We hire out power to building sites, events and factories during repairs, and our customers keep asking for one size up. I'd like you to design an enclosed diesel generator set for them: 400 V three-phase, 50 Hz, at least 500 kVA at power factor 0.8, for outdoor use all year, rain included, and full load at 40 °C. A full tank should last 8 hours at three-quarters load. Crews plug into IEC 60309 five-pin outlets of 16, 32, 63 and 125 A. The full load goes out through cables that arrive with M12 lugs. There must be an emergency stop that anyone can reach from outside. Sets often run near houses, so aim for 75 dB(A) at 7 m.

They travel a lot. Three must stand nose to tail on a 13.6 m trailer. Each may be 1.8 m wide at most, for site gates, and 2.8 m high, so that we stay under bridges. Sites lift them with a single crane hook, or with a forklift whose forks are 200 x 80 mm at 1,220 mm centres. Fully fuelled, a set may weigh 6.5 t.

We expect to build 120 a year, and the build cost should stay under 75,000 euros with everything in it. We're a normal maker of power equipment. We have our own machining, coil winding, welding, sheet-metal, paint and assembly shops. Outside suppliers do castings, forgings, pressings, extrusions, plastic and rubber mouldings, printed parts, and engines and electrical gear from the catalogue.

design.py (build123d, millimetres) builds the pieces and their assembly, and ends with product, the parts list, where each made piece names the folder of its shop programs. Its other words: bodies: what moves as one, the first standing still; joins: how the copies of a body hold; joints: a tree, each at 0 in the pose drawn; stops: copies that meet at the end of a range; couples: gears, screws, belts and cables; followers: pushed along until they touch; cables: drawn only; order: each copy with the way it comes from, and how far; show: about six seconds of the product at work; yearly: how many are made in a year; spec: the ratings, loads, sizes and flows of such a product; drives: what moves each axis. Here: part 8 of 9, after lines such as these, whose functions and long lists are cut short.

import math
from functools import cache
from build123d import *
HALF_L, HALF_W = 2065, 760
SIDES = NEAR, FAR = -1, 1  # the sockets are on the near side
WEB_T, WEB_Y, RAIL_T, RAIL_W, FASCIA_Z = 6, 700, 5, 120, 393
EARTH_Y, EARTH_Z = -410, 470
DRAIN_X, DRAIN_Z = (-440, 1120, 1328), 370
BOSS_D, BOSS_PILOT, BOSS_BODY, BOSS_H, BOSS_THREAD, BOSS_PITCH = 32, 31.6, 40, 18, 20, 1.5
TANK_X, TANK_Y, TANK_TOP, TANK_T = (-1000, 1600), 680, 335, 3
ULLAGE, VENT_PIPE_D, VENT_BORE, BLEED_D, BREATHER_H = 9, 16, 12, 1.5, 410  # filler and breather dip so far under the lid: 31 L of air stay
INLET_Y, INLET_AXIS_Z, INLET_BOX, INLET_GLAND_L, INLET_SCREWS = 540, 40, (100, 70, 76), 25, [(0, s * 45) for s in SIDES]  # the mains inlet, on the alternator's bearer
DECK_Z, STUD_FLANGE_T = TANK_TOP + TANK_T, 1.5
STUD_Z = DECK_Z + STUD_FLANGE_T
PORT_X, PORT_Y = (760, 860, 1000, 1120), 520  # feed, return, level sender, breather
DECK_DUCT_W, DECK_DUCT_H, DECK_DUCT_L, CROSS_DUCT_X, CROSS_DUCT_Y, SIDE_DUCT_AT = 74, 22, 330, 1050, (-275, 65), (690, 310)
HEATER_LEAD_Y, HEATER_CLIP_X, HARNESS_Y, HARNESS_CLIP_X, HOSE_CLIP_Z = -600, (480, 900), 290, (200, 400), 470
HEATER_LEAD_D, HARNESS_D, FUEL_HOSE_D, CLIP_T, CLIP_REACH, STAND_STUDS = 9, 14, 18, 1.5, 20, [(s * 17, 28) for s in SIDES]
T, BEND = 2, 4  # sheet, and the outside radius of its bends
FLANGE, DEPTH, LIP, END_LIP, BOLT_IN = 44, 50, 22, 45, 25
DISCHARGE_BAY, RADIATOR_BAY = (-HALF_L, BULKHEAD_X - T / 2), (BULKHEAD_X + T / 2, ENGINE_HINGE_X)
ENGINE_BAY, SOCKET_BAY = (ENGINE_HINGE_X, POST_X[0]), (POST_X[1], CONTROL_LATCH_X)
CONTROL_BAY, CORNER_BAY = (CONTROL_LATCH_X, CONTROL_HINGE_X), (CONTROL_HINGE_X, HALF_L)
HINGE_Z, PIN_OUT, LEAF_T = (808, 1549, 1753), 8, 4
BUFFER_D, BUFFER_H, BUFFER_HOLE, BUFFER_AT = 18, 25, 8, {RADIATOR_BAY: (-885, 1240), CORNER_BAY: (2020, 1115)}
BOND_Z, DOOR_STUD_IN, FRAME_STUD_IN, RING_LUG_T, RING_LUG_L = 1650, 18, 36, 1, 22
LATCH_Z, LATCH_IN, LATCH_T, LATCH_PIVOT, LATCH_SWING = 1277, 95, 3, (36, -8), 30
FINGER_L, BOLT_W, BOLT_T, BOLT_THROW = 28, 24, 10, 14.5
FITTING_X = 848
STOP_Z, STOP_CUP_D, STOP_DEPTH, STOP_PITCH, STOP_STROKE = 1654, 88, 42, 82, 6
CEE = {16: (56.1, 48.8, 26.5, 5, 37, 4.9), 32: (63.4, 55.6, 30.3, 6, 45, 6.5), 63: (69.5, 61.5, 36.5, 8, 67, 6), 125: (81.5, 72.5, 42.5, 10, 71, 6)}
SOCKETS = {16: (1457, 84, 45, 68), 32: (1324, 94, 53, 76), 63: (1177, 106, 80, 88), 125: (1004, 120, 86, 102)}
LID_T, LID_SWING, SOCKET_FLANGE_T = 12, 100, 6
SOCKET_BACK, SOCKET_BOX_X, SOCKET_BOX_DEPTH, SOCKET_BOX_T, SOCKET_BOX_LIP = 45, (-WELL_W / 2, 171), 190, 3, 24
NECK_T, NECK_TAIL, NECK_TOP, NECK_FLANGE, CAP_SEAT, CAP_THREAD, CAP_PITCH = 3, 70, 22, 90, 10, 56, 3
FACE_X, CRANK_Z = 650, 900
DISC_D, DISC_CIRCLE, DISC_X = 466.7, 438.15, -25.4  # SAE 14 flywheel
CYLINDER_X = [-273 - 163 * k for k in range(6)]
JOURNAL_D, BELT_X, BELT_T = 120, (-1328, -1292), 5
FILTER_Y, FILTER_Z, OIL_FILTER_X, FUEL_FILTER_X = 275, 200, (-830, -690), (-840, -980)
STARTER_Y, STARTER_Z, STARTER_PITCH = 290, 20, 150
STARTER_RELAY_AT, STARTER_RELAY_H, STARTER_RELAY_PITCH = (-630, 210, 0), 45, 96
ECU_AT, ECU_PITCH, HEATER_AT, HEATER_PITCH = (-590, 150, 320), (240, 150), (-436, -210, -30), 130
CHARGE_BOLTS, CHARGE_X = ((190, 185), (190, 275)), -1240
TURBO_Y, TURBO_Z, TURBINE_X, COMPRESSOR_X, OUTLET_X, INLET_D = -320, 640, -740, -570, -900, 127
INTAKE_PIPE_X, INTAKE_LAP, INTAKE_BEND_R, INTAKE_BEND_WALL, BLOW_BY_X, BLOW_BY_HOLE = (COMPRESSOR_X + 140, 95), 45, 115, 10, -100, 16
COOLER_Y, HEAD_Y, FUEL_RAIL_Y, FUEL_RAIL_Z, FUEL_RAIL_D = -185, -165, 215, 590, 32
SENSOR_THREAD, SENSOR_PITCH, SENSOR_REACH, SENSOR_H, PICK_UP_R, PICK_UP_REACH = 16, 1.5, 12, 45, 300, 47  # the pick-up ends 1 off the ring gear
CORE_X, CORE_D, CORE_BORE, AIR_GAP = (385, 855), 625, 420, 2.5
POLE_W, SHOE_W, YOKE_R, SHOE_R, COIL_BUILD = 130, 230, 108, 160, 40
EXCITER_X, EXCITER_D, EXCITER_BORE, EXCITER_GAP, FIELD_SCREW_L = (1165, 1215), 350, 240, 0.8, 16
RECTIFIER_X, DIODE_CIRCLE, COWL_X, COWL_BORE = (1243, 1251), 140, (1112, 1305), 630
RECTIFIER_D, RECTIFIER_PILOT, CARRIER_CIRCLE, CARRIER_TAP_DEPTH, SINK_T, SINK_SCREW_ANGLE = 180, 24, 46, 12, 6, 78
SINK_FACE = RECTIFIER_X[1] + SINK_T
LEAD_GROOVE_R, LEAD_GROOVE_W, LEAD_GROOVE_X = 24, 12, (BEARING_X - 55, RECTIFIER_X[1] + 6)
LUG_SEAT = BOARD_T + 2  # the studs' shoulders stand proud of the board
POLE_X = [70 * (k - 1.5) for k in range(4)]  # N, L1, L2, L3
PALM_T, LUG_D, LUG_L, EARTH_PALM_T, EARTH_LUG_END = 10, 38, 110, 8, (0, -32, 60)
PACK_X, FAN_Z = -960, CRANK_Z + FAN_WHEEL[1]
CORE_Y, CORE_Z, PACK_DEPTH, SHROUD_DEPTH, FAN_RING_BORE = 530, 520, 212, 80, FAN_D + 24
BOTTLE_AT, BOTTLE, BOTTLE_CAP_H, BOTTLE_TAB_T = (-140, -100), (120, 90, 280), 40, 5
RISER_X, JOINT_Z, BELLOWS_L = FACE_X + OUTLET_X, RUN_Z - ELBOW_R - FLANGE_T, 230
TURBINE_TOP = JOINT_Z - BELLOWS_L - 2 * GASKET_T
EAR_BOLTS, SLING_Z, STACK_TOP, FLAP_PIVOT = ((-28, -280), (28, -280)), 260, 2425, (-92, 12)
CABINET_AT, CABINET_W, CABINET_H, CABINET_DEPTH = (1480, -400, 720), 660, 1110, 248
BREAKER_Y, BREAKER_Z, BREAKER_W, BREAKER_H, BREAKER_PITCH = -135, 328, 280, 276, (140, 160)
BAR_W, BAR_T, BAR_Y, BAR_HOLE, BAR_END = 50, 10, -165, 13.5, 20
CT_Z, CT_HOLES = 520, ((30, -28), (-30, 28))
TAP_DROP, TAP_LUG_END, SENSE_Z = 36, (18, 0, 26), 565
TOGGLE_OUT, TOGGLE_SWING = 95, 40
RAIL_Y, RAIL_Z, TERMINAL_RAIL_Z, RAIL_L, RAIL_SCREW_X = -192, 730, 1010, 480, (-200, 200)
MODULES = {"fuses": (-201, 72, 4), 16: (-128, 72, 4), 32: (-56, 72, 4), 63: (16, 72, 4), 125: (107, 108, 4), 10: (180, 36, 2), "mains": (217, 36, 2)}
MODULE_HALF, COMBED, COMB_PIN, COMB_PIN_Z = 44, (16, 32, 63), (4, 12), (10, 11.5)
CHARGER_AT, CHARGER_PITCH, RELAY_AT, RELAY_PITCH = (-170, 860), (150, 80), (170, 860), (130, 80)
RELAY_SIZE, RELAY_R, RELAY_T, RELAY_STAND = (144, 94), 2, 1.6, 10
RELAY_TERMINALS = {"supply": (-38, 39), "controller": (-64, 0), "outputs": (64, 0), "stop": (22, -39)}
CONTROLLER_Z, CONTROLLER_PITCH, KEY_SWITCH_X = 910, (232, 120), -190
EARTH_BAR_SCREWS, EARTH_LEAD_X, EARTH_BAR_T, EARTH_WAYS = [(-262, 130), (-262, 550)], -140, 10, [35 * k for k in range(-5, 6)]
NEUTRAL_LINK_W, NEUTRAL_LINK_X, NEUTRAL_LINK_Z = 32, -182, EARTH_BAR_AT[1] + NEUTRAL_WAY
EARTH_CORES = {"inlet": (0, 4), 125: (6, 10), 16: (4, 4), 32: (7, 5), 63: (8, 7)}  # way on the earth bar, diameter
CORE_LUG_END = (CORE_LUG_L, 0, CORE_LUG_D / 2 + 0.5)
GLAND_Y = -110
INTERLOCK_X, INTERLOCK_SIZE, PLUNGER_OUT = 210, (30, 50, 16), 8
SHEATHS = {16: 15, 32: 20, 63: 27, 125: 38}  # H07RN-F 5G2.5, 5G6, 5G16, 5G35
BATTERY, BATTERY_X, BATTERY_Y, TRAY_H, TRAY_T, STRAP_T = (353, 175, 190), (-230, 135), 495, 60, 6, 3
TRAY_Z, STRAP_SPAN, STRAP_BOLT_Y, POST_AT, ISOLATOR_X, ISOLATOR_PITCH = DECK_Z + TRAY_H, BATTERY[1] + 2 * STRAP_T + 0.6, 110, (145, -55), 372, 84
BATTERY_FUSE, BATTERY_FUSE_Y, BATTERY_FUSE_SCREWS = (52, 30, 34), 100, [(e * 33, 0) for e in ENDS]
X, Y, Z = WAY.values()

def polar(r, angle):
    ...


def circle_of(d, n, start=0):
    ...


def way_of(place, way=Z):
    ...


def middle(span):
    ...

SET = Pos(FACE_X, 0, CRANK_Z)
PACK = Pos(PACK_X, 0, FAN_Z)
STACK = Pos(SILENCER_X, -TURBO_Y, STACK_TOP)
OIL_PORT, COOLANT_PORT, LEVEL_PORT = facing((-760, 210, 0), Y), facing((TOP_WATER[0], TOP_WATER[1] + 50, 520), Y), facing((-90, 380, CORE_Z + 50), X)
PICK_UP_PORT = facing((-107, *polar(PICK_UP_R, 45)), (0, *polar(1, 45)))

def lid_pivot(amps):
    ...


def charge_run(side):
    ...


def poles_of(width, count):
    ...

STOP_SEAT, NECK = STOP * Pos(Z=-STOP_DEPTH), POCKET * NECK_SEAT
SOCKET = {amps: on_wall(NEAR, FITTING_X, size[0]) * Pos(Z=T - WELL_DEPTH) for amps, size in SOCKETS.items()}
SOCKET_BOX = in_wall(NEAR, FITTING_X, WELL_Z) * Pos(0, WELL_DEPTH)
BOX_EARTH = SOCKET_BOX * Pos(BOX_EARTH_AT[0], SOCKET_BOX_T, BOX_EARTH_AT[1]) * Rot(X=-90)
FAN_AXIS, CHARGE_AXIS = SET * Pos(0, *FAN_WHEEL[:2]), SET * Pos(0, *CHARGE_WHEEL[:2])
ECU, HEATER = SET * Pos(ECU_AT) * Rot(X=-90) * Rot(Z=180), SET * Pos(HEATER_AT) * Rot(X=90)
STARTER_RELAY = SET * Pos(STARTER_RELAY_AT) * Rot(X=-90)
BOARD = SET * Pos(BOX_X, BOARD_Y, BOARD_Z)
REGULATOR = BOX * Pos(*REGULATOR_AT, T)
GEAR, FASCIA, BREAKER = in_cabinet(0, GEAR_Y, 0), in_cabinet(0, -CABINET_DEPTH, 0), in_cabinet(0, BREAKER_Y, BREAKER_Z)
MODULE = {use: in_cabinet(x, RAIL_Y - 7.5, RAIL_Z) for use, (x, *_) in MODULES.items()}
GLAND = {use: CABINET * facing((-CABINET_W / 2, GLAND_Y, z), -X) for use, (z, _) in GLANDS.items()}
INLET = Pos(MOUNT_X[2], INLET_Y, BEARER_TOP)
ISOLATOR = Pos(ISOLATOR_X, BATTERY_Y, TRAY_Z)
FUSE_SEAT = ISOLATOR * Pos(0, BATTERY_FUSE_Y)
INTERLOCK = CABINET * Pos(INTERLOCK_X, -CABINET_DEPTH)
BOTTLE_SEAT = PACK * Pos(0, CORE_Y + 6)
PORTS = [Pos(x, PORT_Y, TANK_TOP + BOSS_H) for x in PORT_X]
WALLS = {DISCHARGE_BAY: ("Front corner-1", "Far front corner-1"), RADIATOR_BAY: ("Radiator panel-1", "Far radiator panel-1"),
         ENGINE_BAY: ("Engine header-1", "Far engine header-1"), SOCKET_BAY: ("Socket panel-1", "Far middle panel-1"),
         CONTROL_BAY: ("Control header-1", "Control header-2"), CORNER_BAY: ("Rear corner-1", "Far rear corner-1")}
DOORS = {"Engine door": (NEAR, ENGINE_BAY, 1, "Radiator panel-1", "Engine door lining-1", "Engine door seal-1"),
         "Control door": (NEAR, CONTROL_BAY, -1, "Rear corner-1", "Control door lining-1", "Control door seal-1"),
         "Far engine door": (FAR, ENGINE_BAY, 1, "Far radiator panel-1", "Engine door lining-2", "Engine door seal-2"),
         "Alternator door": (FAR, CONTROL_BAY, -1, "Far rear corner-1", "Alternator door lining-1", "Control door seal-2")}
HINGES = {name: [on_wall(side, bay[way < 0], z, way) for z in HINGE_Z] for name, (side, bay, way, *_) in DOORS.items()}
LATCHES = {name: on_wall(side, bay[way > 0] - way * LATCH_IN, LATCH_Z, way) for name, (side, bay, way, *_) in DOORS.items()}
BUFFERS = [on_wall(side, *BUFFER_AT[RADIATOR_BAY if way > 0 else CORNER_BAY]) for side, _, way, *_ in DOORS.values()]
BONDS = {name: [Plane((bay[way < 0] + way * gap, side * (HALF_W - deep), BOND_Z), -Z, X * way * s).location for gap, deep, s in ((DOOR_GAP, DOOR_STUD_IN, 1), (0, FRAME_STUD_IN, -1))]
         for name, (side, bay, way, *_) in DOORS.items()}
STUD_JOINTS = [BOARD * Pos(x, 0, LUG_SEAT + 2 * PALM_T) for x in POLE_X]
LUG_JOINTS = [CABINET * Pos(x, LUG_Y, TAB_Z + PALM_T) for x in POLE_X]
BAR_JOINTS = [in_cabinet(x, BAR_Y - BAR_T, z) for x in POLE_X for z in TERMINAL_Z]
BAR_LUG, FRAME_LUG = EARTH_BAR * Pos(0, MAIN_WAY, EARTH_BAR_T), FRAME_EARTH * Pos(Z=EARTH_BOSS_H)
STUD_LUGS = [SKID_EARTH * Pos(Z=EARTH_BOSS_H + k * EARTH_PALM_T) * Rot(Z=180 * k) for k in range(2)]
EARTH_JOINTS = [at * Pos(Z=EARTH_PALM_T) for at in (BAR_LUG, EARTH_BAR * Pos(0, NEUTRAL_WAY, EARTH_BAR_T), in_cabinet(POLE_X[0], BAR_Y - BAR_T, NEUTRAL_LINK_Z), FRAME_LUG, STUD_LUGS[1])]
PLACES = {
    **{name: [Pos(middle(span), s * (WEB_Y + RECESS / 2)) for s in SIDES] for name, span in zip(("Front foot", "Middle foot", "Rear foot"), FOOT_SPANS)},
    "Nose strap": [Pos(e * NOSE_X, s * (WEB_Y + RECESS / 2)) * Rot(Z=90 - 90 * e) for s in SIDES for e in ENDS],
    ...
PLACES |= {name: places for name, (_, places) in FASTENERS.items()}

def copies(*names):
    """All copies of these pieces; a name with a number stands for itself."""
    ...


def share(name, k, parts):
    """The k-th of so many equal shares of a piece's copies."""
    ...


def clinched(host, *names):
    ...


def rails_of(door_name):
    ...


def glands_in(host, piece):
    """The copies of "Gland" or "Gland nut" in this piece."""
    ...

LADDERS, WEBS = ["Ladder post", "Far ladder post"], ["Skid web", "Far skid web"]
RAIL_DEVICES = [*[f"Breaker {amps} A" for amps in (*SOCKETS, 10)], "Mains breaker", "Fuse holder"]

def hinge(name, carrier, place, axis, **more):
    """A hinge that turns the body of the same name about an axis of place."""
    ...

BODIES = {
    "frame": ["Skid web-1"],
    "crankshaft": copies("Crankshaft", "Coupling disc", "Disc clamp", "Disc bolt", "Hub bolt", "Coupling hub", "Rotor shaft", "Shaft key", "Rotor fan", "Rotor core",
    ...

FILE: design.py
JOINTS = [
    hinge("crankshaft", "frame", SET, X),
    hinge("fan", "frame", FAN_AXIS * Pos(BELT_X[0], 0), X),
    hinge("charging pulley", "frame", CHARGE_AXIS * Pos(CHARGE_X, 0), X),
    hinge("stop button", "frame", STOP_SEAT, -Z, range=[0, STOP_STROKE], holds_by=copies("Stop button", "Stop switch")) | {"type": "slide"},
    hinge("breaker toggle", "frame", BREAKER * Pos(Z=TOGGLE_OUT), -X, range=[0, TOGGLE_SWING], holds_by=copies("Breaker toggle", "Main breaker")),
    hinge("battery key", "frame", ISOLATOR * Pos(Z=40), Z, range=[0, 90], holds_by=copies("Isolator key", "Battery isolator")),
    hinge("fuel cap", "frame", NECK, Z, range=[0, 1440], pitch=CAP_PITCH, comes_out=True) | {"type": "screw"},
    hinge("rain flap", "frame", STACK * Pos(FLAP_PIVOT[0], 0, FLAP_PIVOT[1]), -Y, range=[0, 80], holds_by="load"),
]
STOPS = [
    {"joint": "stop button", "at": 0, "between": copies("Stop button", "Stop switch")},
    {"joint": "stop button", "at": STOP_STROKE, "between": copies("Stop button", "Stop switch")},
    {"joint": "rain flap", "at": 0, "between": copies("Rain flap", "Tail pipe")},
]
FOLLOWERS = []
for k, name in enumerate(DOORS):
    leaf, latch, bolt = [name.lower() + part for part in ("", " latch", " bolt")]
    BODIES[leaf] = [f"{name}-1", *rails_of(name), DOORS[name][4], *clinched(f"{name}-1"), *[c for piece in ("Door strip", "Hinge door leaf", "Door screw", "Latch body", "Latch screw") for c in share(piece, k, 4)],
                    *[share(piece, k, 4)[0] for piece in ("Bond lug", "Bond nut")]]
    swing = round(180 - math.degrees(math.atan2(BUFFER_H - 2 * PIN_OUT, abs(BUFFERS[k].position.X - HINGES[name][0].position.X))), 1)
    BODIES[latch], BODIES[bolt] = share("Latch paddle", k, 4), share("Latch bolt", k, 4)
    JOINTS += [hinge(leaf, "frame", HINGES[name][1] * Pos(Z=PIN_OUT), -Y, range=[0, swing], after={latch: LATCH_SWING}),
               hinge(latch, leaf, LATCHES[name] * Pos(LATCH_PIVOT[0], 0, LATCH_PIVOT[1]), Y, range=[0, LATCH_SWING], holds_by=BODIES[latch] + share("Latch body", k, 4)),
               hinge(bolt, leaf, LATCHES[name] * Pos(LATCH_PIVOT[0], 0, -DEPTH - BOLT_T / 2), -X, range=[0, BOLT_THROW]) | {"type": "slide"}]
    STOPS += [{"joint": bolt, "at": at, "between": BODIES[bolt] + share("Latch body", k, 4)} for at in (0, BOLT_THROW)]
    STOPS.append({"joint": leaf, "at": swing, "between": [f"{name}-1", f"Door buffer-{k + 1}"]})
    FOLLOWERS.append({"joint": bolt, "between": BODIES[bolt] + BODIES[latch], "toward": -1})
BODIES["control door"].append("Window-1")
for amps in SOCKETS:
    BODIES[f"lid {amps} A"] = copies(f"Socket lid {amps} A")
    JOINTS.append(hinge(f"lid {amps} A", "frame", SOCKET[amps] * Pos(0, *lid_pivot(amps)), -X, range=[0, LID_SWING], holds_by=copies(f"Socket lid {amps} A", f"Socket {amps} A")))


# ---------------------------------------------------------------- order of assembly
def first(*names):
    return [{"put": copies(*names)}]


def put(way, travel, *names):
    """One step for each name: its copies come the same way."""
    return [{"put": copies(*([name] if isinstance(name, str) else name)), "from": list(way), "travel": travel} for name in names]


def by_path(name, *moves):
    return [{"put": copies(name), "path": [list(move) for move in moves]}]


def outward(axis, travel, *names):
    """The first half of each piece's copies comes from the minus side, the second from the plus side."""
    return [step for name in names for k, s in enumerate(SIDES) for step in put(axis * s, travel, share(name, k, 2))]


def fit(travel, *names, via=(), about=(0, 0)):
    """Each copy comes along its own axis, at the end of the moves via; these are mirrored for copies at less x or y than about."""
    steps = []
    for name in names:
        paths = {}
        for copy in copies(*([name] if isinstance(name, str) else name)):
            piece, _, number = copy.rpartition("-")
            place = PLACES[piece][int(number) - 1]
            e, s = [math.copysign(1, v - centre) for v, centre in zip(place.position, about)]
            moves = [way_of(place) * travel, *[(e * x, s * y, z) for x, y, z in via]]
            paths.setdefault(tuple(tuple(round(v, 4) + 0.0 for v in move) for move in moves), []).append(copy)
        steps += [{"put": those, "path": [list(move) for move in path]} for path, those in paths.items()]
    return steps


def wound(*names):
    return [{"put": [copy], "in_place": "wound"} for copy in copies(*names)]


def group(name, *steps):
    return [{"group": name, "steps": sum(steps, [])}]


def press_in(host):
    """The clinch nuts of a sheet, and its earth stud with lug and nut."""
    studs = clinched(host, "Bond stud")
    bonds = [copies(part)[copies("Bond stud").index(stud)] for stud in studs for part in ("Bond lug", "Bond nut")]
    return fit(8, [nut for nut in clinched(host) if nut not in studs]) + fit(-20, studs) + fit(20, *bonds)


def hinge_strip_in(host):
    """The tapped strip of a door, which goes in under the door's lip, or of the panel that it hangs on."""
    for k, (name, (side, _, way, frame, *_)) in enumerate(DOORS.items()):
        if host == frame:
            return put(Y * -side, 80, f"Frame strip-{k + 1}")
        if host == f"{name}-1":
            return by_path(f"Door strip-{k + 1}", Y * -side * 10, X * way * 15, Y * -side * 60)
    return []


def panel(host, *steps):
    """A panel with what is welded and pressed into it, built aside under its own name."""
    return group(host, first(host), hinge_strip_in(host), press_in(host), *steps)


def door_steps(k, name):
    side, *_, foam, seal = DOORS[name]
    out = Y * side
    units = [list(unit) for parts in (("Hinge frame leaf", "Hinge door leaf"), ("Latch body", "Latch paddle", "Latch bolt")) for unit in zip(*[share(part, k, 4) for part in parts])]
    heel = {"at": list((LATCHES[name] * Pos(60, 0)).position), "axis": list(way_of(LATCHES[name], Y)), "angle": 45}
    latch = [{"put": units.pop(), "turn": heel, "from": list(out), "travel": 100}]
    pane = put(-out, 60, "Window") if name == "Control door" else []
    return (put(out, 80, seal, f"Door buffer-{k + 1}") + panel(f"{name}-1", put(-out, 60, rails_of(name)), pane, put(out, 30, *units), fit(20, share("Door screw", k, 4)), put(-out, 60, foam))
            + put(out, 200, f"@{name}-1") + fit(20, share("Hinge screw", k, 4)) + latch + fit(15, share("Latch screw", k, 4)))


OVERHEAD = Z * 2000
STUD_WASHERS, LUG_WASHERS, BAR_WASHERS, EARTH_WASHERS = [[copy for copy, at in zip(copies("Bar washer"), PLACES["Bar washer"]) if at in joints]
                                                         for joints in (STUD_JOINTS, LUG_JOINTS, BAR_JOINTS, EARTH_JOINTS)]
ORDER = sum([
    # Tank and skid
    group("tank", first("Tank tray"), put(Z, 300, "Tank baffle", "Tank end", "Tank drain end", "Tank lid", "Tank spigot"), fit(30, copies("Weld boss")[5:])),
    first("Fork tunnel"), put(Z, 300, "@tank"), put(-Y, 200, "Skid web"), put(Y, 200, "Far skid web"), outward(X, 400, "Cross member"), put(Z, 300, "Front floor", "Rear floor"),
    fit(30, copies("Weld boss")[:5]), put(Z, 300, "Deck duct", "Weld stud", "Bearer", "Mount pad", "Battery tray", "Battery stop", "Cabinet leg", "Silencer leg", "Stay lug"),
    by_path("Cleat rail", Y * 150, Z * 300),
    put(-X, 400, "Front plate"), put(X, 400, "Rear plate"), outward(Y, 100, "Front foot", "Middle foot", "Rear foot", "Nose strap", "Eye ring", "Stiffener", "Rail doubler"),
    *[group(name, first(name), put(-Z, 200, f"Rail strip-{k + 1}")) + put(Z, 200, f"@{name}") for k, name in enumerate(("Top rail", "Far top rail"))], put(Z, 200, "End ledge"),
    fit(160, "Earth boss-1", "Earth lug-3", "Earth lug-4", EARTH_WASHERS[4], "Earth stud", via=[OVERHEAD]), put(X, 100, "Entry grommet"), by_path("Drain valve", -X * 40, Y * 250),
    fit(60, "Earth lock nut", "Earth stud washer", "Earth nut", "Drain plug", "Vent plug"), put(Z, 300, "Mains inlet"), fit(100, "Inlet screw"),
    put(Z, 300, "Fuel standpipe", "Level sender", "Tank breather", "Rubber mount"), fit(30, "Mount bolt"),
    by_path("Hose stand", Z * 15, Y * 30, Z * 300), fit(30, "Heater lead clip", "Harness clip", "Clip nut", "Fuel hose clip", "Clip screw", via=[OVERHEAD]),
    put(Z, 300, "Battery", "Strap pad", "Battery strap", "Minus clamp", "Plus clamp", ["Battery isolator", "Isolator key"], "Battery fuse"),
    fit(25, "Strap bolt", "Isolator screw", "Holder screw"),
    # Engine
    group("engine", first("Engine block", "Flywheel housing", "Cylinder head", "Rocker cover", "Oil sump", "Exhaust manifold", "Turbocharger", "Crankshaft", "Fan hub"),
          put(Y, 400, "Starter", "Starter relay", "Engine control unit", "Far guard back"), put(-Y, 400, "Block heater", "Near guard back"), fit(150, "Guard back bolt"),
          put(-X, 300, ["Charging alternator", "Charging pulley"]),
          fit(40, "Starter bolt", "Charging bolt", "Accessory bolt"), put(-Z, 60, "Oil filter", "Fuel filter"), wound("Fan belt"),
          put(Y, 100, "Oil pressure sensor", "Coolant sensor"), put(way_of(PICK_UP_PORT), 100, "Speed sensor"),
          by_path("Manifold shield", -Y * 10, -Z * 15, -Y * 60, X * 1000), fit(400, share("Heat shield bolt", 0, 2)),
          put(-X, 100, "Cooling fan"), fit(100, "Fan bolt"), put(-Y, 400, "Belt guard"), put(Y, 400, "Far belt guard"), fit(25, "Belt guard bolt", via=[Y * 500])),
    put(Z, 1500, "@engine"), fit(50, copies("Machine bolt")[:4]),
    # Alternator
    group("stator", first("Stator core"), wound("Stator winding")),
    group("poles", first("Rotor core"), put(X, 500, "Damper bar"), outward(X, 30, "Damper ring"), wound("Pole coil"), outward(X, 300, "Pole wedge"), put(X, 650, "Support bar")),
    group("exciter field", first("Exciter field core"), wound("Exciter field winding")),
    group("exciter rotor", first("Exciter rotor core"), wound("Exciter rotor winding", "Exciter banding")),
    group("rotor", first("Rotor shaft"), put(Z, 40, "Shaft key-1"), put(-X, 1000, "@poles"), put(Z, 40, "Shaft key-2"),
          put(-X, 300, "Rotor fan", "Coupling hub", *copies("Coupling disc"), "Disc clamp"), fit(50, "Hub bolt"), put(X, 250, ["Bearing inner", "Bearing outer"], "Bearing circlip"),
          put(-X, 400, "Adaptor"), put(X, 1200, "Air baffle"), fit(30, "Air baffle screw")),
    group("end bracket", first("End bracket"), [{"put": copies("Bearing O-ring"), "in_place": "opened"}]),
    group("rectifier", first("Rectifier disc"), put(X, 30, "Rectifier plate", "Varistor"), fit(30, "Sink screw", "Diode", "Reverse diode")),
    panel("Terminal box-1", outward(X, 50, "Box end")),
    group("cowl", first("Cowl band"), put(X, 50, "Cowl grille")),
    group("terminals", first("Terminal board"), fit(-70, "Terminal stud"), put(Z, 60, "Stator lug")),
    group("alternator", first("Stator barrel"), put(-X, 700, "Landing bar"), outward(X, 100, "Frame ring"), put(-Z, 300, "Foot saddle", "Alternator foot"), put(Z, 200, "Box saddle", "Shelf saddle", "Box cheek"),
          fit(300, "Earth boss-2", "Earth lug-2", EARTH_WASHERS[3], copies("Earth lug bolt")[3]),
          put(-X, 1300, "@stator", "@rotor"), put(X, 300, "@end bracket"), fit(45, "Frame bolt"), put(X, 200, "@exciter rotor", "@exciter field", "@rectifier"),
          fit(40, "Carrier screw"), fit(250, "Field screw"), put(X, 250, "@cowl"), fit(20, "Cowl screw"), put(Z, 100, "@Terminal box-1"), fit(25, "Box bolt"),
          put(Z, 300, "Lead grommet", "Voltage regulator"),
          fit(20, "Regulator screw"), put(Z, 300, "Board spacer"), by_path("@terminals", Z * 20, Y * 30, Z * 300), fit(120, "Board bolt")),
    by_path("@alternator", X * 100, Z * 1500), fit(40, "Housing bolt", via=[Y * 800]), fit(50, copies("Machine bolt")[4:]),
    *[by_path(bolt, X * 142, Vector(0, *way)) for bolt, way in zip(copies("Disc bolt"), circle_of(260, 8))],
    outward(Y, 60, "Outlet screen"), fit(20, "Screen screw"),
    # Air and cooling
    put(Z, 500, "Cleaner shelf"), fit(35, "Shelf bolt", "Saddle bolt"),
    *[group(name, first(name), fit(40, share(clip, k, parts))) for name, clip, k, parts in
      (("Intake sleeve", "Intake clip", 0, 2), ("Intake hose", "Intake clip", 1, 2), ("Top hose", "Coolant clip", 0, 2), ("Bottom hose", "Coolant clip", 1, 2),
       ("Filler hose", "Filler clip", 0, 1))],
    put(X, 80, "@Intake sleeve", "Intake pipe", "@Intake hose"), put(Y, 600, "Air cleaner"), fit(20, "Cleaner bolt"), put(Z, 200, "@Top hose", "@Filler hose"), put(-X, 200, "@Bottom hose"),
    *[group(f"charge line {k}", first(f"Charge pipe-{k}"), put(-Z, 150, f"Pipe bead-{2 * k - 1}", f"Charge clip-{k + 2}", f"Charge hose-{k}", f"Charge clip-{k}"),
            put(-X, 150, f"Pipe bead-{2 * k}", f"Charge clip-{k + 6}", f"Charge hose-{k + 2}", f"Charge clip-{k + 4}")) + put(Z, 300, f"@charge line {k}") for k in (1, 2)],
    group("shroud", first("Fan shroud"), put(X, 50, "Fan ring"), fit(8, clinched("Fan shroud-1"))),
    group("cooling pack", first("Radiator"), put(X, 200, "Charge cooler"), fit(35, "Cooler bolt"), put(X, 200, "@shroud"), fit(25, "Shroud bolt"), put(-X, 50, "Radiator seal"),
          put(X, 300, "Coolant level sensor"), put(Y, 100, "Overflow bottle"), fit(100, "Bottle bolt")),
    by_path("@cooling pack", -X * 250, Z * 1600), fit(45, "Radiator bolt", via=[X * 250, OVERHEAD]),
    outward(Y, 600, "Fan guard"), fit(20, "Guard screw", via=[Y * 700]), put(Z, 1600, "Radiator stay"), fit(30, "Stay bolt", via=[X * 60, Y * 10, OVERHEAD], about=(-HALF_L, 0)),
    # Cabinet
    group("fascia", first("Control fascia"), put(-Y, 80, "Controller", "Key switch"), fit(60, "Controller screw", "Switch nut-2")),
    panel("Rail stand-1"), panel("Cabinet top-1"),
    *[group(bar, first(bar), fit(40, *share("Tap lug", k, 4), share("Tap bolt", k, 4))) for k, bar in enumerate(copies("Load bar"))],
    group("cabinet", first("Cabinet shell"), press_in("Cabinet shell-1"), put(-Y, 300, "Plate boss"), put(-Z, 50, "Cabinet floor"), put(Z, 50, "@Cabinet top-1"),
          outward(X, 30, "Cabinet eye"), put(Z, 50, "Cable membrane", ["Interlock switch", "Interlock plunger"]), fit(60, "Interlock screw"),
          fit(20, glands_in("Cabinet shell", "Gland")), fit(60, glands_in("Cabinet shell", "Gland nut"), via=[Y * 300]),
          put(-Y, 300, "Mounting plate"), fit(300, "Plate bolt"),
          fit(100, "Trunking", "Trunking rivet", via=[Y * 300]),
          put(-Y, 300, "Breaker bracket", "Earth bar", "Earth lug-1", copies("Earth core lug")[:-1]), fit(300, "Bracket screw", "Earth bar screw", "Earth core bolt"),
          put(-Y, 300, ["Main breaker", "Breaker toggle"], "Current transformer"),
          fit(200, "Breaker screw", "Transformer screw"), by_path("Feed bar", Z * 130, -Y * 250), put(-Y, 300, "Neutral bar", *[f"@{bar}" for bar in copies("Load bar")]),
          fit(200, BAR_WASHERS, "Bar bolt", "Sense lug", "Sense screw"),
          put(-Y, 300, "Neutral link"), fit(300, EARTH_WASHERS[:3], copies("Earth lug bolt")[:3]),
          put(-Y, 300, "@Rail stand-1"), fit(300, "Stand screw"), put(-Y, 300, "DIN rail", "Battery charger"), fit(300, "Gear screw"),
          put(-Y, 300, *RAIL_DEVICES, "Terminal strip", "Relay spacer", "Relay board"), fit(300, "Relay screw"), by_path("Comb busbar", Z * 20, -Y * 200),
          put(Y, 100, "Cable boot"), fit(20, share("Boot screw", 0, 2))),
    put(-Y, 700, "@cabinet"), fit(20, "Cabinet bolt", share("Boot screw", 1, 2)), by_path("Flexible link", Z * 35, Y * 300, Z * 300),
    fit(300, STUD_WASHERS, "Terminal nut"), put(Z, 50, "Terminal lid"), fit(20, "Lid screw"),
    fit(45, LUG_WASHERS, "Lug bolt", via=[Y * 300]), fit(20, "Lug nut", via=[X * 140, Y * 300], about=CABINET_AT[:2]),
    put(-Y, 300, "Load shield", "Feed shield"), fit(30, "Shield screw"), put(-Y, 200, "Breaker cover", "@fascia"), fit(20, "Cover screw"),
    # Lifting frame
    *[group(name, first(name), put(Y * -s, 150, *[share(piece, k, 2) for piece in ("Post foot", "Post head", "Ladder tread", "Post back")]), put(-X, 50, f"Door stop-{k + 1}"))
      + put(Y * s, 200, f"@{name}") for k, (s, name) in enumerate(zip(SIDES, LADDERS))],
    fit(76, "Post bolt", via=[Y * 80]), fit(160, "Post nut", via=[Y * 100]),
    group("beam", first("Lifting beam"), put(-Z, 150, "Beam diaphragm", "Beam plate"), put(Z, 150, "Beam cap", "Lifting eye"), outward(X, 50, "Upstand")),
    put(Z, 200, "@beam"), fit(50, "Beam bolt"),
    # Walls
    group("well", first("Socket well"), put(-Y, 200, "Socket frame")),
    group("socket box", first("Socket box"), fit(20, glands_in("Socket box", "Gland")), fit(60, glands_in("Socket box", "Gland nut"), via=[-Y * 300])),
    panel("Socket panel-1", put(-Y, 200, "Nameplate", "Stop shroud", "@well", "Filler pocket"), fit(20, "Nameplate rivet", "Fitting screw"), put(Y, 200, "@socket box"),
          fit(250, "Box earth stud", copies("Earth core lug")[-1], "Box earth nut"),
          put(-Y, 200, *[[f"Socket {amps} A", f"Socket lid {amps} A"] for amps in SOCKETS]), fit(150, "Socket screw"), put(Y, 50, "Socket box cover"), fit(20, "Socket box screw"),
          put(-Y, 150, ["Stop switch", "Stop button"]), fit(70, "Switch nut-1")),
    panel("Far middle panel-1", put(-Y, 80, "Wall lining-3")),
    *[panel(WALLS[RADIATOR_BAY][k], put(Y * -s, 80, f"Wall lining-{k + 1}"))
      + panel(WALLS[DISCHARGE_BAY][k], put(Y * -s, 80, f"Discharge lining-{k + 1}")) + panel(WALLS[CORNER_BAY][k])
      + panel(WALLS[ENGINE_BAY][k], put(Y * -s, 80, share("Engine louvre", k, 2)))
      + panel(WALLS[CONTROL_BAY][k], put(Y, 80, "Cabinet tie") if s == NEAR else [], put(Y * -s, 80, share("Control louvre", k, 2)))
      + put(Y * s, 300, *[f"@{WALLS[bay][k]}" for bay in (RADIATOR_BAY, SOCKET_BAY, CORNER_BAY, ENGINE_BAY, CONTROL_BAY)]) for k, s in enumerate(SIDES)],
    fit(600, "Tie screw"), put(-Y, 100, "Engine sill"), put(Y, 100, "Far engine sill"), outward(Y, 100, "Control sill"), panel("Bulkhead-1"), put(Z, 2000, "@Bulkhead-1"),
    put(-Y, 300, "@Front corner-1"), put(Y, 300, "@Far front corner-1"), outward(X, 100, "End sill", "End header"),
    fit(18, copies("Foot bolt")[:-8], copies("Seam bolt")[8:-8], via=[-Y * 60, OVERHEAD]), fit(28, copies("Seam nut")[8:-8], via=[-Y * 60, OVERHEAD]),
    fit(18, copies("Seam bolt")[:8], via=[-Y * 60, X * 35, OVERHEAD]), fit(18, copies("Seam nut")[:8], via=[-Y * 60, OVERHEAD]), fit(70, "Ladder nut", via=[-Z * 62, Y * 200]),
    fit(65, copies("Foot bolt")[-8:], copies("Seam bolt")[-8:], copies("Seam nut")[-8:], via=[-X * 60, OVERHEAD]),
    put(way_of(NECK), 150, "Filler neck"), fit(30, "Neck screw"), fit(12, "Neck nut", via=[X * 130, -Y * 280, OVERHEAD], about=(FITTING_X, 0)), put(way_of(NECK), 80, "Fuel cap"),
    # Exhaust
    group("silencer core", first("Silencer baffle-1"), put(Y, 500, "Silencer tube", "Silencer liner", "Silencer wool", "Silencer baffle-2")),
    group("silencer", first("Silencer shell"), put(Y, 900, "@silencer core"), put(Z, 200, "Silencer inlet", "Tail pipe", "Exhaust sleeve"), outward(Y, 50, "Silencer end")),
    put(Z, 1100, "@silencer"), fit(30, "Silencer bolt", via=[X * 300, OVERHEAD]), fit(30, "Silencer nut"),
    put(Z, 700, "Exhaust gasket-1", "Exhaust bellows", "Exhaust gasket-2"), fit(35, "Turbine bolt", via=[X * 100, OVERHEAD], about=(RISER_X, 0)),
    put(Z, 800, "Turbine shield"), fit(400, share("Heat shield bolt", 1, 2)),
    group("exhaust line", first("Exhaust pipe"), put(X, 50, "Exhaust elbow-1"), put(-X, 1100, "Exhaust lagging", "Lagging band", "Pipe guide", "Run bellows", "Exhaust elbow-2"),
          put(-Z, 50, "Exhaust flange", "Exhaust stub")),
    put(Z, 500, "@exhaust line"), group("hanger", first("Pipe hanger"), put(-Z, 50, "Hanger foot")), by_path("@hanger", X * 30, Y * 320, -X * 300, Z * 500),
    fit(64, "Flange bolt", "Long flange bolt", via=[X * 130, Y * 400, OVERHEAD], about=(RISER_X, -HALF_W)),
    fit(25, copies("Flange nut")[2:4], via=[Y * 50, Z * 25, Y * 40, OVERHEAD], about=(0, TURBO_Y)), fit(600, copies("Flange nut")[4:]),
    fit(600, copies("Flange nut")[:2]), fit(190, "Hanger bolt", via=[-X * 300, -Y * 150, OVERHEAD]), wound("Elbow jacket", "Bellows jacket"),
    put(Z, 200, "Notch plate"), fit(20, "Notch screw", via=[OVERHEAD]),
    # Roof, end panels and doors
    outward(Y, 50, "Front roof tape", "Rear roof tape"), put(Z, 300, "Gable tape", "End tape"),
    group("front roof", first("Front roof"), put(-Z, 200, "Roof gable-1", "Roof grille", "Grille bar", share("Roof bow", 0, 2)), press_in("Front roof-1"),
          put(-Z, 200, "Hatch lining", copies("Roof lining")[:2])),
    group("rear roof", first("Rear roof"), put(-Z, 200, "Roof gable-2", share("Roof bow", 1, 2), copies("Roof lining")[2:])),
    put(Z, 500, "@front roof", "@rear roof", "Hatch gasket", "Roof hatch", ["Rain collar", "Rain flap"]), fit(25, "Roof screw", "Gable screw", "Hatch screw"),
    group("front end", first("Front panel"), put(X, 80, "Front lining")),
    group("intake end", first("Intake panel"), put(-X, 250, "Louvre cheek", "Intake louvre", "Baffle gutter", "Intake baffle"), by_path("Baffle lining", X * 10, Z * 700)),
    put(-X, 200, "@front end"), put(X, 200, "@intake end"), fit(80, "Panel screw", "Panel plug"),
    *[door_steps(k, name) for k, name in enumerate(DOORS)],
], [])


# ---------------------------------------------------------------- cables, hoses and pipes
def cable(d, *points, finish="black rubber", bend=3, body="frame"):
    """A line through corners, which are rounded to so many diameters."""
    points = [Vector(p) for p in points]
    ways = [(b - a).normalized() for a, b in zip(points, points[1:])]
    through = [(points[0], ways[0])]
    for corner, before, after in zip(points[1:], ways, ways[1:]):
        reach = bend * d * math.tan(math.radians(before.get_angle(after)) / 2)
        through += [(corner - before * reach, before), (corner + after * reach, after)]
    through.append((points[-1], ways[-1]))
    return {"d": d, "finish": finish, "through": [[body, [round(v, 1) for v in at], [round(v, 3) for v in way]] for at, way in through]}


def run(start, *moves):
    """Corners from start on: each move gives the coordinates that change."""
    points = [Vector(start.position if isinstance(start, Location) else start)]
    for move in moves:
        points.append(Vector([move.get(axis, v) for axis, v in zip("xyz", points[-1])]))
    return points


def to(**coordinates):
    return coordinates


def on_deck(d):
    return to(z=STUD_Z + CLIP_T + d / 2)


def door_bond(name):
    """The earth strap of a door: a loop that hangs behind the hinges, slack enough for the door's swing."""
    side, bay, way, *_ = DOORS[name]
    door_end, wall_end = [list((stud * Pos(RING_LUG_L, 0, T + 3)).position) for stud in BONDS[name]]
    place = lambda along, deep, drop: [bay[way < 0] + way * along, side * (HALF_W - deep), BOND_Z - drop]
    return {"d": 4, "finish": EARTH, "through": [[name.lower(), door_end, [0, 0, -1]], [name.lower(), place(30, 38, 100), [0, -side, 0]],
                                                ["frame", place(-12, 70, 90), [0, side, 0]], ["frame", wall_end, [0, 0, 1]]]}


MID_X, WALL_Y = CABINET_AT[0], CABINET_AT[1] + GLAND_Y
GLAND_Z = {use: place.position.Z for use, place in GLAND.items()}
CLAMP_Y, (LOAD_Z, LINE_Z) = -632, [CABINET_AT[2] + RAIL_Z + s * MODULE_HALF for s in SIDES]  # terminals of the modular breakers
MODULE_X = {use: place.position.X for use, place in MODULE.items()}
CAGE_X = {use: [MODULE_X[use] + u for u in poles_of(width, count)] for use, (_, width, count) in MODULES.items()}
PLUGS_Y, STRIP_Y, STRIP_Z = -608, -450, (1704, 1756)  # the controller's back, the terminal strip
POST_Z, SWITCH_Z, SOLENOID = TRAY_Z + BATTERY[2] - 12, TRAY_Z + 27, to(x=250)
SOLENOID_AXIS = to(y=STARTER_Y + 80, z=CRANK_Z + STARTER_Z)
ECU_PLUGS_Y, ECU_PLUGS_Z = 208, 1168
SENSOR_TIP, TO_ECU, RAIL_AXIS = Pos(Z=SENSOR_H), to(y=ECU_PLUGS_Y), SET * Pos(0, FUEL_RAIL_Y, FUEL_RAIL_Z)
DUCT_X, DUCT_Y = (1780, 1796), (-440, -456)  # the four ways in the rear trunking
RELAY = {use: GEAR * Pos(*RELAY_AT, RELAY_STAND + RELAY_T) * Pos(at) for use, at in RELAY_TERMINALS.items()}
EARTH, PLUS, SIGNAL = "#9db52a rubber", "red rubber", "grey rubber"
CORE_LUG = {use: (at * Pos(CORE_LUG_END)).position for use, at in zip(EARTH_CORES, PLACES["Earth core lug"])}
SLOT_Z = CABINET_AT[2] + NEUTRAL_LINK_Z  # where the sensing wires leave the feed shield
CORE_LANES = {16: (1205, -605), 32: (1215, -587), 63: (1235, -565), 125: (1265, -535)}  # x where the cores of a socket rise, y of the first


def lug_end(place, end=EARTH_LUG_END):
    return (place * Pos(end)).position


def socket_core(amps, k):
    """Corners of a socket's k-th core: from its terminal, through the sheath between the glands, into the cabinet."""
    d, pin = EARTH_CORES[amps][1], circle_of(CEE[amps][2], 5, -18)[k]
    u, v = polar(0.85 * d, 72 * k - 18)
    return run(SOCKET[amps] * Pos(*pin, -SOCKET_BACK), to(y=WALL_Y - u), to(x=FITTING_X + 120, z=GLAND_Z[amps] + v), to(x=1175))


def live_core(amps, k):
    """It runs on over the feed shield to its pole of the socket's breaker."""
    d, (riser, lane) = EARTH_CORES[amps][1], CORE_LANES[amps]
    *sheathed, free = socket_core(amps, k)
    return cable(d, *sheathed, *run(free, to(x=riser, y=lane + k * d), to(z=LOAD_Z - 32), to(x=CAGE_X[amps][k]), to(y=CLAMP_Y), to(z=LOAD_Z)))


def earth_core(amps, lane):
    """The fifth core goes to its own bolt on the earth bar."""
    lug = CORE_LUG[amps]
    *sheathed, free = socket_core(amps, 4)
    return cable(EARTH_CORES[amps][1], *sheathed, *run(free, to(x=lane, y=CABINET_AT[1] - 82), to(x=lane + 12, z=lug.Z), to(x=1283), to(x=1298, y=lug.Y - 12), to(x=lug.X, y=lug.Y)), finish=EARTH, bend=1.5)


def socket_feed(k):
    """From a lug behind a load bar, up beside the main breaker, to the 125 A breaker or to the 63 A breaker and its comb."""
    pole, (amps, d) = k // 2, ((125, 10), (63, 9))[k % 2]
    lane = CABINET_AT[1] - 43 - 10.5 * (2 * pole - k % 2)
    return cable(d, *run(lug_end(PLACES["Tap lug"][k], TAP_LUG_END), to(y=lane), to(x=MID_X + 225), to(z=LOAD_Z - 6), to(x=CAGE_X[amps][pole]), to(z=LINE_Z + 32), to(y=CLAMP_Y), to(z=LINE_Z)))


MAINS_LEAD = cable(9, *run(INLET * Pos(-INLET_BOX[0] / 2 - INLET_GLAND_L, 0, INLET_AXIS_Z), to(x=1350), on_deck(9), to(y=400), to(x=CROSS_DUCT_X + 27), to(y=WALL_Y), to(z=GLAND_Z["mains"]),
                           to(x=1760), to(z=960), to(x=DUCT_X[1], y=DUCT_Y[0], z=1060), to(z=1540), to(x=1745), to(x=MODULE_X["mains"], y=CLAMP_Y), to(z=LINE_Z)))
# Its earth core leaves the sheath behind the gland
INLET_EARTH = cable(EARTH_CORES["inlet"][1], *run(GLAND["mains"], to(x=1290), to(y=CORE_LUG["inlet"].Y, z=CORE_LUG["inlet"].Z), to(x=CORE_LUG["inlet"].X)), finish=EARTH)

POWER_CABLES = [
    # Stator to terminal board
    cable(28, *run(BOARD * Pos(POLE_X[0], LUG_L - 5, LUG_SEAT + LUG_D / 2), to(y=144), to(x=1548), to(z=1110))),
    cable(28, *run(BOARD * Pos(POLE_X[1], LUG_L - 5, LUG_SEAT + LUG_D / 2), to(y=114), to(x=1616), to(z=1215), to(x=1590, z=1135))),
    cable(28, *run(BOARD * Pos(POLE_X[2], LUG_L - 5, LUG_SEAT + LUG_D / 2), to(y=83), to(x=1545, z=1142))),
    cable(28, *run(BOARD * Pos(POLE_X[3], LUG_L - 5, LUG_SEAT + LUG_D / 2), to(y=83), to(z=1147))),
    # Load bars to the sockets' breakers
    *[socket_feed(k) for k in range(len(PLACES["Tap lug"]))],
    # Sockets to their breakers, sheathed from gland to gland; their earth cores, and the mains inlet's, to the earth bar
    *[cable(d, (FITTING_X + SOCKET_BOX_X[1] - 10, WALL_Y, GLAND_Z[amps]), (GLAND[amps] * Pos(Z=-10)).position) for amps, d in SHEATHS.items()],
    *[live_core(amps, k) for amps in SOCKETS for k in range(4)],
    *[earth_core(amps, lane) for amps, lane in ((16, 1196), (32, 1204), (63, 1214), (125, 1240))],
    INLET_EARTH | {"through": MAINS_LEAD["through"][:13] + INLET_EARTH["through"]},
    # The socket box's stud to the earth terminal of the 125 A socket
    cable(7, *run(lug_end(BOX_EARTH, CORE_LUG_END), to(x=FITTING_X + 105), to(y=SOCKET_BOX.position.Y + 65), to(x=FITTING_X)), socket_core(125, 4)[0], finish=EARTH),
    # Earth bar, and alternator's frame, to the stud in the skid
    cable(22, *run(lug_end(BAR_LUG), to(y=CABINET_AT[1] + BAR_Y), to(x=MID_X + EARTH_LEAD_X, z=790), to(z=500), to(x=1850),
                   to(x=1930, y=lug_end(STUD_LUGS[0]).Y, z=EARTH_Z)), lug_end(STUD_LUGS[0]), finish=EARTH),
    cable(22, *run(lug_end(FRAME_LUG), to(x=1690), to(x=1790, y=-230, z=450), to(x=1910, y=lug_end(STUD_LUGS[1]).Y, z=EARTH_Z)), lug_end(STUD_LUGS[1]), finish=EARTH),
    *[door_bond(name) for name in DOORS],
    # Mains: inlet, breaker, terminal strip, and on to charger and coolant heater
    MAINS_LEAD,
    cable(8, *run((MODULE_X["mains"], CLAMP_Y, LOAD_Z), to(z=1378), to(y=-560), to(z=1650), to(x=1540, y=STRIP_Y), to(z=STRIP_Z[0]))),
    cable(8, *run((1392, STRIP_Y, STRIP_Z[0]), to(z=1665), to(x=1310), to(z=1630))),
    cable(HEATER_LEAD_D, *run((1420, -440, STRIP_Z[1]), to(z=1818), to(x=1165), to(z=900), to(x=1195, y=WALL_Y, z=GLAND_Z["heater"]), to(x=1090), on_deck(HEATER_LEAD_D), to(y=HEATER_LEAD_Y),
                  to(x=290), to(y=-380), to(z=CRANK_Z + HEATER_AT[2]), to(y=-308))),
    # Terminal board to regulator, regulator to exciter field
    *[cable(5, *run(BOARD * Pos(x - 17, 0, LUG_SEAT + 2 * PALM_T), to(z=1400), to(x=tab, y=185), to(z=1289)), finish=SIGNAL) for x, tab in zip(POLE_X[1:], (1370, 1425))],
    cable(6, *run(REGULATOR * Pos(42, 35, 32), to(z=1312), to(x=1585, y=150), to(z=1160), to(x=1645), to(x=1710, y=72, z=1121), to(x=1928), to(y=43, z=1034), to(x=1905)), finish=SIGNAL),
]
COIL_END, COIL_R, FIELD_Z = CORE_X[1] + 10 + COIL_BUILD, middle((YOKE_R, SHOE_R)), LEAD_GROOVE_R + 3
ROTOR_CABLES = [cable(d, *[(SET * Rot(X=turn) * Pos(p)).position for p in points], finish=PLUS, body="crankshaft") for d, turn, points in (
    # Exciter rotor to the diodes, two on each phase
    *[(2.5, 60 * k, run((EXCITER_X[1] + 20, RECTIFIER_D / 2 + 3, 0), to(x=SINK_FACE + 15), to(y=DIODE_CIRCLE / 2))) for k in range(6)],
    # Plus and minus plates along the shaft's groove to the first and last coils, and from coil to coil
    *[(5, 0, run((SINK_FACE, s * 24, 60), to(x=SINK_FACE + 16), to(y=s * 3, z=FIELD_Z), to(x=LEAD_GROOVE_X[0] + 25), to(x=LEAD_GROOVE_X[0] + 5, z=62),
                 to(x=COIL_END + 40, **end), to(x=COIL_END))) for s, end in ((FAR, to(y=-20, z=COIL_R)), (NEAR, to(y=-COIL_R, z=40)))],
    *[(5, -90 * k, run((COIL_END, 40, COIL_R), to(x=COIL_END + 20), to(y=COIL_R, z=40), to(x=COIL_END))) for k in range(3)],
)]
CONTROL_FEED = cable(9, *run(FUSE_SEAT * Pos(BATTERY_FUSE[0] / 2, 0, SWITCH_Z - TRAY_Z), to(x=465), on_deck(9), to(y=SIDE_DUCT_AT[1] + 20), to(x=CROSS_DUCT_X + 15), to(y=WALL_Y),
                             to(z=GLAND_Z["battery"]), to(x=1742), to(z=980), to(x=DUCT_X[1], y=DUCT_Y[1], z=1100), to(z=1340), to(x=1750), to(x=MODULE_X[10], y=CLAMP_Y, z=1370), to(z=LOAD_Z)))
MINUS_CORE = cable(5, *run((-383, 410, POST_Z), to(x=-440), to(y=SIDE_DUCT_AT[1] + 20), on_deck(9), to(x=500)))
BATTERY_CABLES = [
    # Engine block, the two batteries in series, isolator, starter, charging alternator
    cable(15, *run((-375, 398, POST_Z), to(y=300), to(z=780), to(y=225))),
    cable(15, *run((-70, 440, POST_Z), to(x=-25))),
    cable(15, *run((280, 398, POST_Z), to(y=340), to(x=ISOLATOR_X - 18, z=SWITCH_Z), to(y=462)), finish=PLUS),
    cable(15, *run((ISOLATOR_X + 18, 462, SWITCH_Z), to(y=310), to(z=700), to(x=195, y=370, z=760), SOLENOID_AXIS, SOLENOID), finish=PLUS),
    cable(10, *run((-450, 354, 1130), to(x=-410), to(y=370, z=1020), to(x=260), to(z=925)), finish=PLUS),
    # The starter's plus stud, through the starter relay, to its solenoid
    cable(7, *run(STARTER_RELAY * Pos(12, -12, STARTER_RELAY_H), to(y=402), to(x=260, z=CRANK_Z + STARTER_Z), to(y=375)), finish=PLUS),
    cable(7, *run(STARTER_RELAY * Pos(12, 12, STARTER_RELAY_H), to(y=388), to(x=240, z=900), to(x=270)), finish=PLUS),
    # Isolator, fuse, control breaker, and on to the terminal strip, where the charger feeds in; the minus core joins the feed's sheath on the deck
    cable(5, *run((ISOLATOR_X + 18, BATTERY_Y + 33, SWITCH_Z), to(y=FUSE_SEAT.position.Y - BATTERY_FUSE[1] / 2)), finish=PLUS),
    CONTROL_FEED,
    MINUS_CORE | {"through": MINUS_CORE["through"] + CONTROL_FEED["through"][7:]},
    cable(6, *run((MODULE_X[10], CLAMP_Y, LINE_Z), to(z=1540), to(y=-470, z=1660), to(x=1560, y=STRIP_Y), to(z=STRIP_Z[0]))),
    cable(6, *run((1376, STRIP_Y, 1600), to(x=1430), to(z=STRIP_Z[0])), finish=PLUS),
]
CONTROL_CABLES = [cable(d, *points, finish=SIGNAL) for d, points in (
    (8, run(STOP_SEAT * Pos(Z=-55), to(y=WALL_Y), to(x=1220), to(x=1270, z=1675), to(x=RELAY["stop"].position.X), to(z=RELAY["stop"].position.Z), to(y=RELAY["stop"].position.Y))),  # stop switch
    (5, run(FASCIA * Pos(KEY_SWITCH_X, CONTROLLER_Z, -48), to(y=-560), to(x=1385), to(y=PLUGS_Y))),  # key switch
    (12, run((MID_X, PLUGS_Y, 1660), to(y=STRIP_Y), to(z=STRIP_Z[0]))),  # controller to terminal strip
    (6, run(RELAY["controller"], to(y=-520), to(x=1540), to(y=PLUGS_Y))),  # relay board: from the controller, supply, run and crank, shunt trip
    (6, run(RELAY["supply"], to(y=-475), to(z=1665), to(x=1550, y=STRIP_Y), to(z=STRIP_Z[0]))),
    (6, run(RELAY["outputs"], to(y=-490), to(z=1675), to(x=1520, y=STRIP_Y - 10), to(z=STRIP_Z[0]))),
    (5, run(RELAY["outputs"] * Pos(0, -5), to(y=-470), to(x=1745, y=DUCT_Y[0], z=1540), to(x=DUCT_X[0]), to(z=1120), to(y=-580), to(x=MID_X + BREAKER_W / 2))),
    *[(3, run(at * Pos(RING_LUG_L, 0, 3.2), to(z=1320), to(y=-612 - 3.5 * k), to(x=MID_X - 135), to(z=SLOT_Z), to(x=CAGE_X["fuses"][k]), to(y=CLAMP_Y, z=1350), to(z=LOAD_Z)))
      for k, at in enumerate(PLACES["Sense lug"])],  # voltage sensing, from the feed bars through its fuses
    *[(3, run((x, CLAMP_Y, LINE_Z), to(z=1535 - 4 * k), to(y=-590), to(x=1380 + 8 * k), to(z=1565), to(y=PLUGS_Y))) for k, x in enumerate(CAGE_X["fuses"])],
    *[(5, run(at * Pos(-20, NEUTRAL_LINK_Z - CT_Z, 72), to(x=at.position.X + 15, y=-625 + 6 * k), to(x=1660 - 7 * k), to(y=-575), to(z=1604 - 7 * k), to(x=1560 + 8 * k), to(y=PLUGS_Y)))
      for k, at in enumerate(PLACES["Current transformer"])],
    (HARNESS_D, run((1400, -455, STRIP_Z[1]), to(z=1800), to(x=1180), to(z=1100), to(x=1202, y=WALL_Y, z=GLAND_Z["engine"]), to(x=CROSS_DUCT_X - 15), on_deck(HARNESS_D), to(y=HARNESS_Y), to(x=12),
             to(z=ECU_PLUGS_Z), to(y=ECU_PLUGS_Y))),  # engine harness
    (6, run((38, ECU_PLUGS_Y, ECU_PLUGS_Z), to(y=238), to(z=CRANK_Z + 30))),  # coil of the starter relay
    (6, run(PORTS[2] * Pos(Z=30), to(z=420), to(y=400), to(x=980, y=SIDE_DUCT_AT[1], z=DECK_Z + 20), to(x=900, z=DECK_Z + 3), to(x=90), to(z=ECU_PLUGS_Z), to(y=ECU_PLUGS_Y))),  # fuel level
    (5, run(SET * OIL_PORT * SENSOR_TIP, to(y=280), to(x=-5), to(z=ECU_PLUGS_Z), TO_ECU)),
    (5, run(SET * COOLANT_PORT * SENSOR_TIP, to(y=355), to(z=1340), to(x=-420, y=163, z=1290), to(x=-130), to(x=-80, y=230), to(x=-12), to(z=ECU_PLUGS_Z + 10), TO_ECU)),
    (5, run(SET * PICK_UP_PORT * SENSOR_TIP, to(y=268, z=ECU_PLUGS_Z), to(x=142), TO_ECU)),
    (5, run(PACK * LEVEL_PORT * SENSOR_TIP, to(x=-920), to(x=-840, y=278), to(x=-576), to(x=-500, z=1824), to(z=1640), to(x=-440, y=285, z=1560), to(z=1345),
            to(x=-400, y=163, z=1300), to(x=-130), to(x=-80, y=240), to(x=-22), to(z=ECU_PLUGS_Z), TO_ECU)),  # along the top hose
    (10, run((107, ECU_PLUGS_Y, ECU_PLUGS_Z), to(y=251), to(z=1250), to(x=160, z=1310), to(z=1590), to(y=135))),  # injectors
    (5, run(INTERLOCK * Pos(0, PLUNGER_OUT + INTERLOCK_SIZE[1], INTERLOCK_SIZE[2] / 2), to(y=-540), to(x=1720, y=-448, z=830), to(z=1000), to(x=1774, z=1070), to(z=1765),
            to(x=1700, y=-560), to(x=1570, z=1690), to(y=PLUGS_Y))),  # cover interlock
)]
FLUID_LINES = [
    # Fuel: tank, filters, injection pump, rail, injectors and back
    cable(FUEL_HOSE_D, *run(PORTS[0] * Pos(Z=12), to(z=640), to(x=470, y=275, z=790), to(x=135, y=258), to(x=40, z=1128), to(x=-128)), bend=10),
    cable(10, *run((-160, FILTER_Y, 1155), to(z=1335), to(x=320, y=215), to(z=1300)), finish="zinc steel"),
    cable(8, *run((380, FUEL_RAIL_Y, 1300), to(z=1325), to(x=435), to(z=RAIL_AXIS.position.Z), to(x=FACE_X + CYLINDER_X[0] + 10)), finish="zinc steel"),
    *[cable(8, *run(RAIL_AXIS * Pos(x, 0, FUEL_RAIL_D / 2), to(z=1550), to(y=135)), finish="zinc steel") for x in CYLINDER_X],
    cable(FUEL_HOSE_D, *run((400, 267, 1200), to(y=470), to(x=PORT_X[1], y=PORT_Y, z=800), to(z=TANK_TOP + BOSS_H + 12)), bend=10),
    # Tank breather, over the filler's height and down to the vent plug
    cable(VENT_PIPE_D, *run(PORTS[3] * Pos(Z=BREATHER_H), to(z=820), to(y=620), to(z=DRAIN_Z), to(y=WEB_Y)), finish="zinc steel"),
    # Oil and coolant to their drain plugs in the skid
    cable(20, *run((-350, -205, 555), to(y=-380), to(x=DRAIN_X[0], y=-520, z=DRAIN_Z), to(y=-WEB_Y)), bend=10),
    cable(16, *run((PACK_X - 90, 330, 700), to(x=DRAIN_X[0]), to(z=DRAIN_Z), to(y=WEB_Y)), bend=10),
    # Oil from the filters to the turbocharger's bearing, and back to the crankcase; crankcase gas to the intake
    cable(8, *run((-10, -250, CRANK_Z + FILTER_Z + 55), to(z=1185), to(y=-400), to(x=-28, z=1280), to(z=CRANK_Z + TURBO_Z), to(y=TURBO_Y - 48)), finish="zinc steel"),
    cable(16, *run((-28, TURBO_Y, CRANK_Z + TURBO_Z - 48), to(z=1260), to(x=80, z=1190), to(z=950), to(y=HEATER_AT[1])), finish="zinc steel"),
    cable(20, *run((475, -60, CRANK_Z + TURBO_Z), to(x=FACE_X + BLOW_BY_X), to(y=TURBO_Y + INLET_D / 2)), finish="zinc steel"),
    # Radiator cap to the overflow bottle
    cable(10, *run(PACK * Pos(BOTTLE_AT[0], 26, CORE_Z + 145), to(y=BOTTLE_SEAT.position.Y + BOTTLE[1] - 35), to(z=FAN_Z + BOTTLE_AT[1] + BOTTLE[2] / 2 + BOTTLE_CAP_H)), bend=10),
    # Coolant heater to the block
    cable(16, *run(HEATER * Pos(-130, 0, 58), to(x=20), to(y=HEATER_AT[1])), finish="zinc steel"),
    cable(16, *run(HEATER * Pos(130, 0, 58), to(x=400), to(z=972), to(y=HEATER_AT[1])), finish="zinc steel"),
]


def mate(copy, standard, place, way=Z):
    return [copy, standard, list(place.position), list(way_of(place, way))]


MATES = [
    mate("Flywheel housing-1", "SAE housing 1", SET, X), mate("Adaptor-1", "SAE adaptor 1", SET, -X),
    mate("Crankshaft-1", "SAE flywheel 14", SET * Pos(DISC_X, 0), X), ["Coupling disc-4", "SAE disc 14"],
    *[mate(f"Socket {amps} A-1", f"CEE {amps} 5 socket", SOCKET[amps] * Pos(Z=size[2])) for amps, size in SOCKETS.items()],
    ["Stop shroud-1", "22 mm hole"], ["DIN rail-1", "DIN rail"], ["Breaker 63 A-1", "DIN foot"],
    ["Load bar-1", "bar end 50"], ["Stator lug-1", "lug M12"], mate("Cabinet shell-1", "gland hole M20", GLAND["stop"]),
]
FLOWS = [
    {"of": "diesel fuel", "bar": 0, "in": list((NECK * Pos(Z=CAP_SEAT)).position), "out": list((PORTS[0] * Pos(Z=30)).position), "bore": 8},
    *[{"of": "air", "bar": 2.5, "in": list(charge_run(s)[0] + Z * 10), "out": list(charge_run(s)[-1] + X * 10), "bore": 75} for s in SIDES],
    {"of": "exhaust gas", "bar": 0.1, "in": [RISER_X, TURBO_Y, TURBINE_TOP + 10], "out": list((STACK * Pos(Z=-10)).position), "open": {"rain flap": 80}, "bore": 100},
]

product = {
    "name": "Enclosed diesel generator set, 550 kVA",
    "yearly": 120,
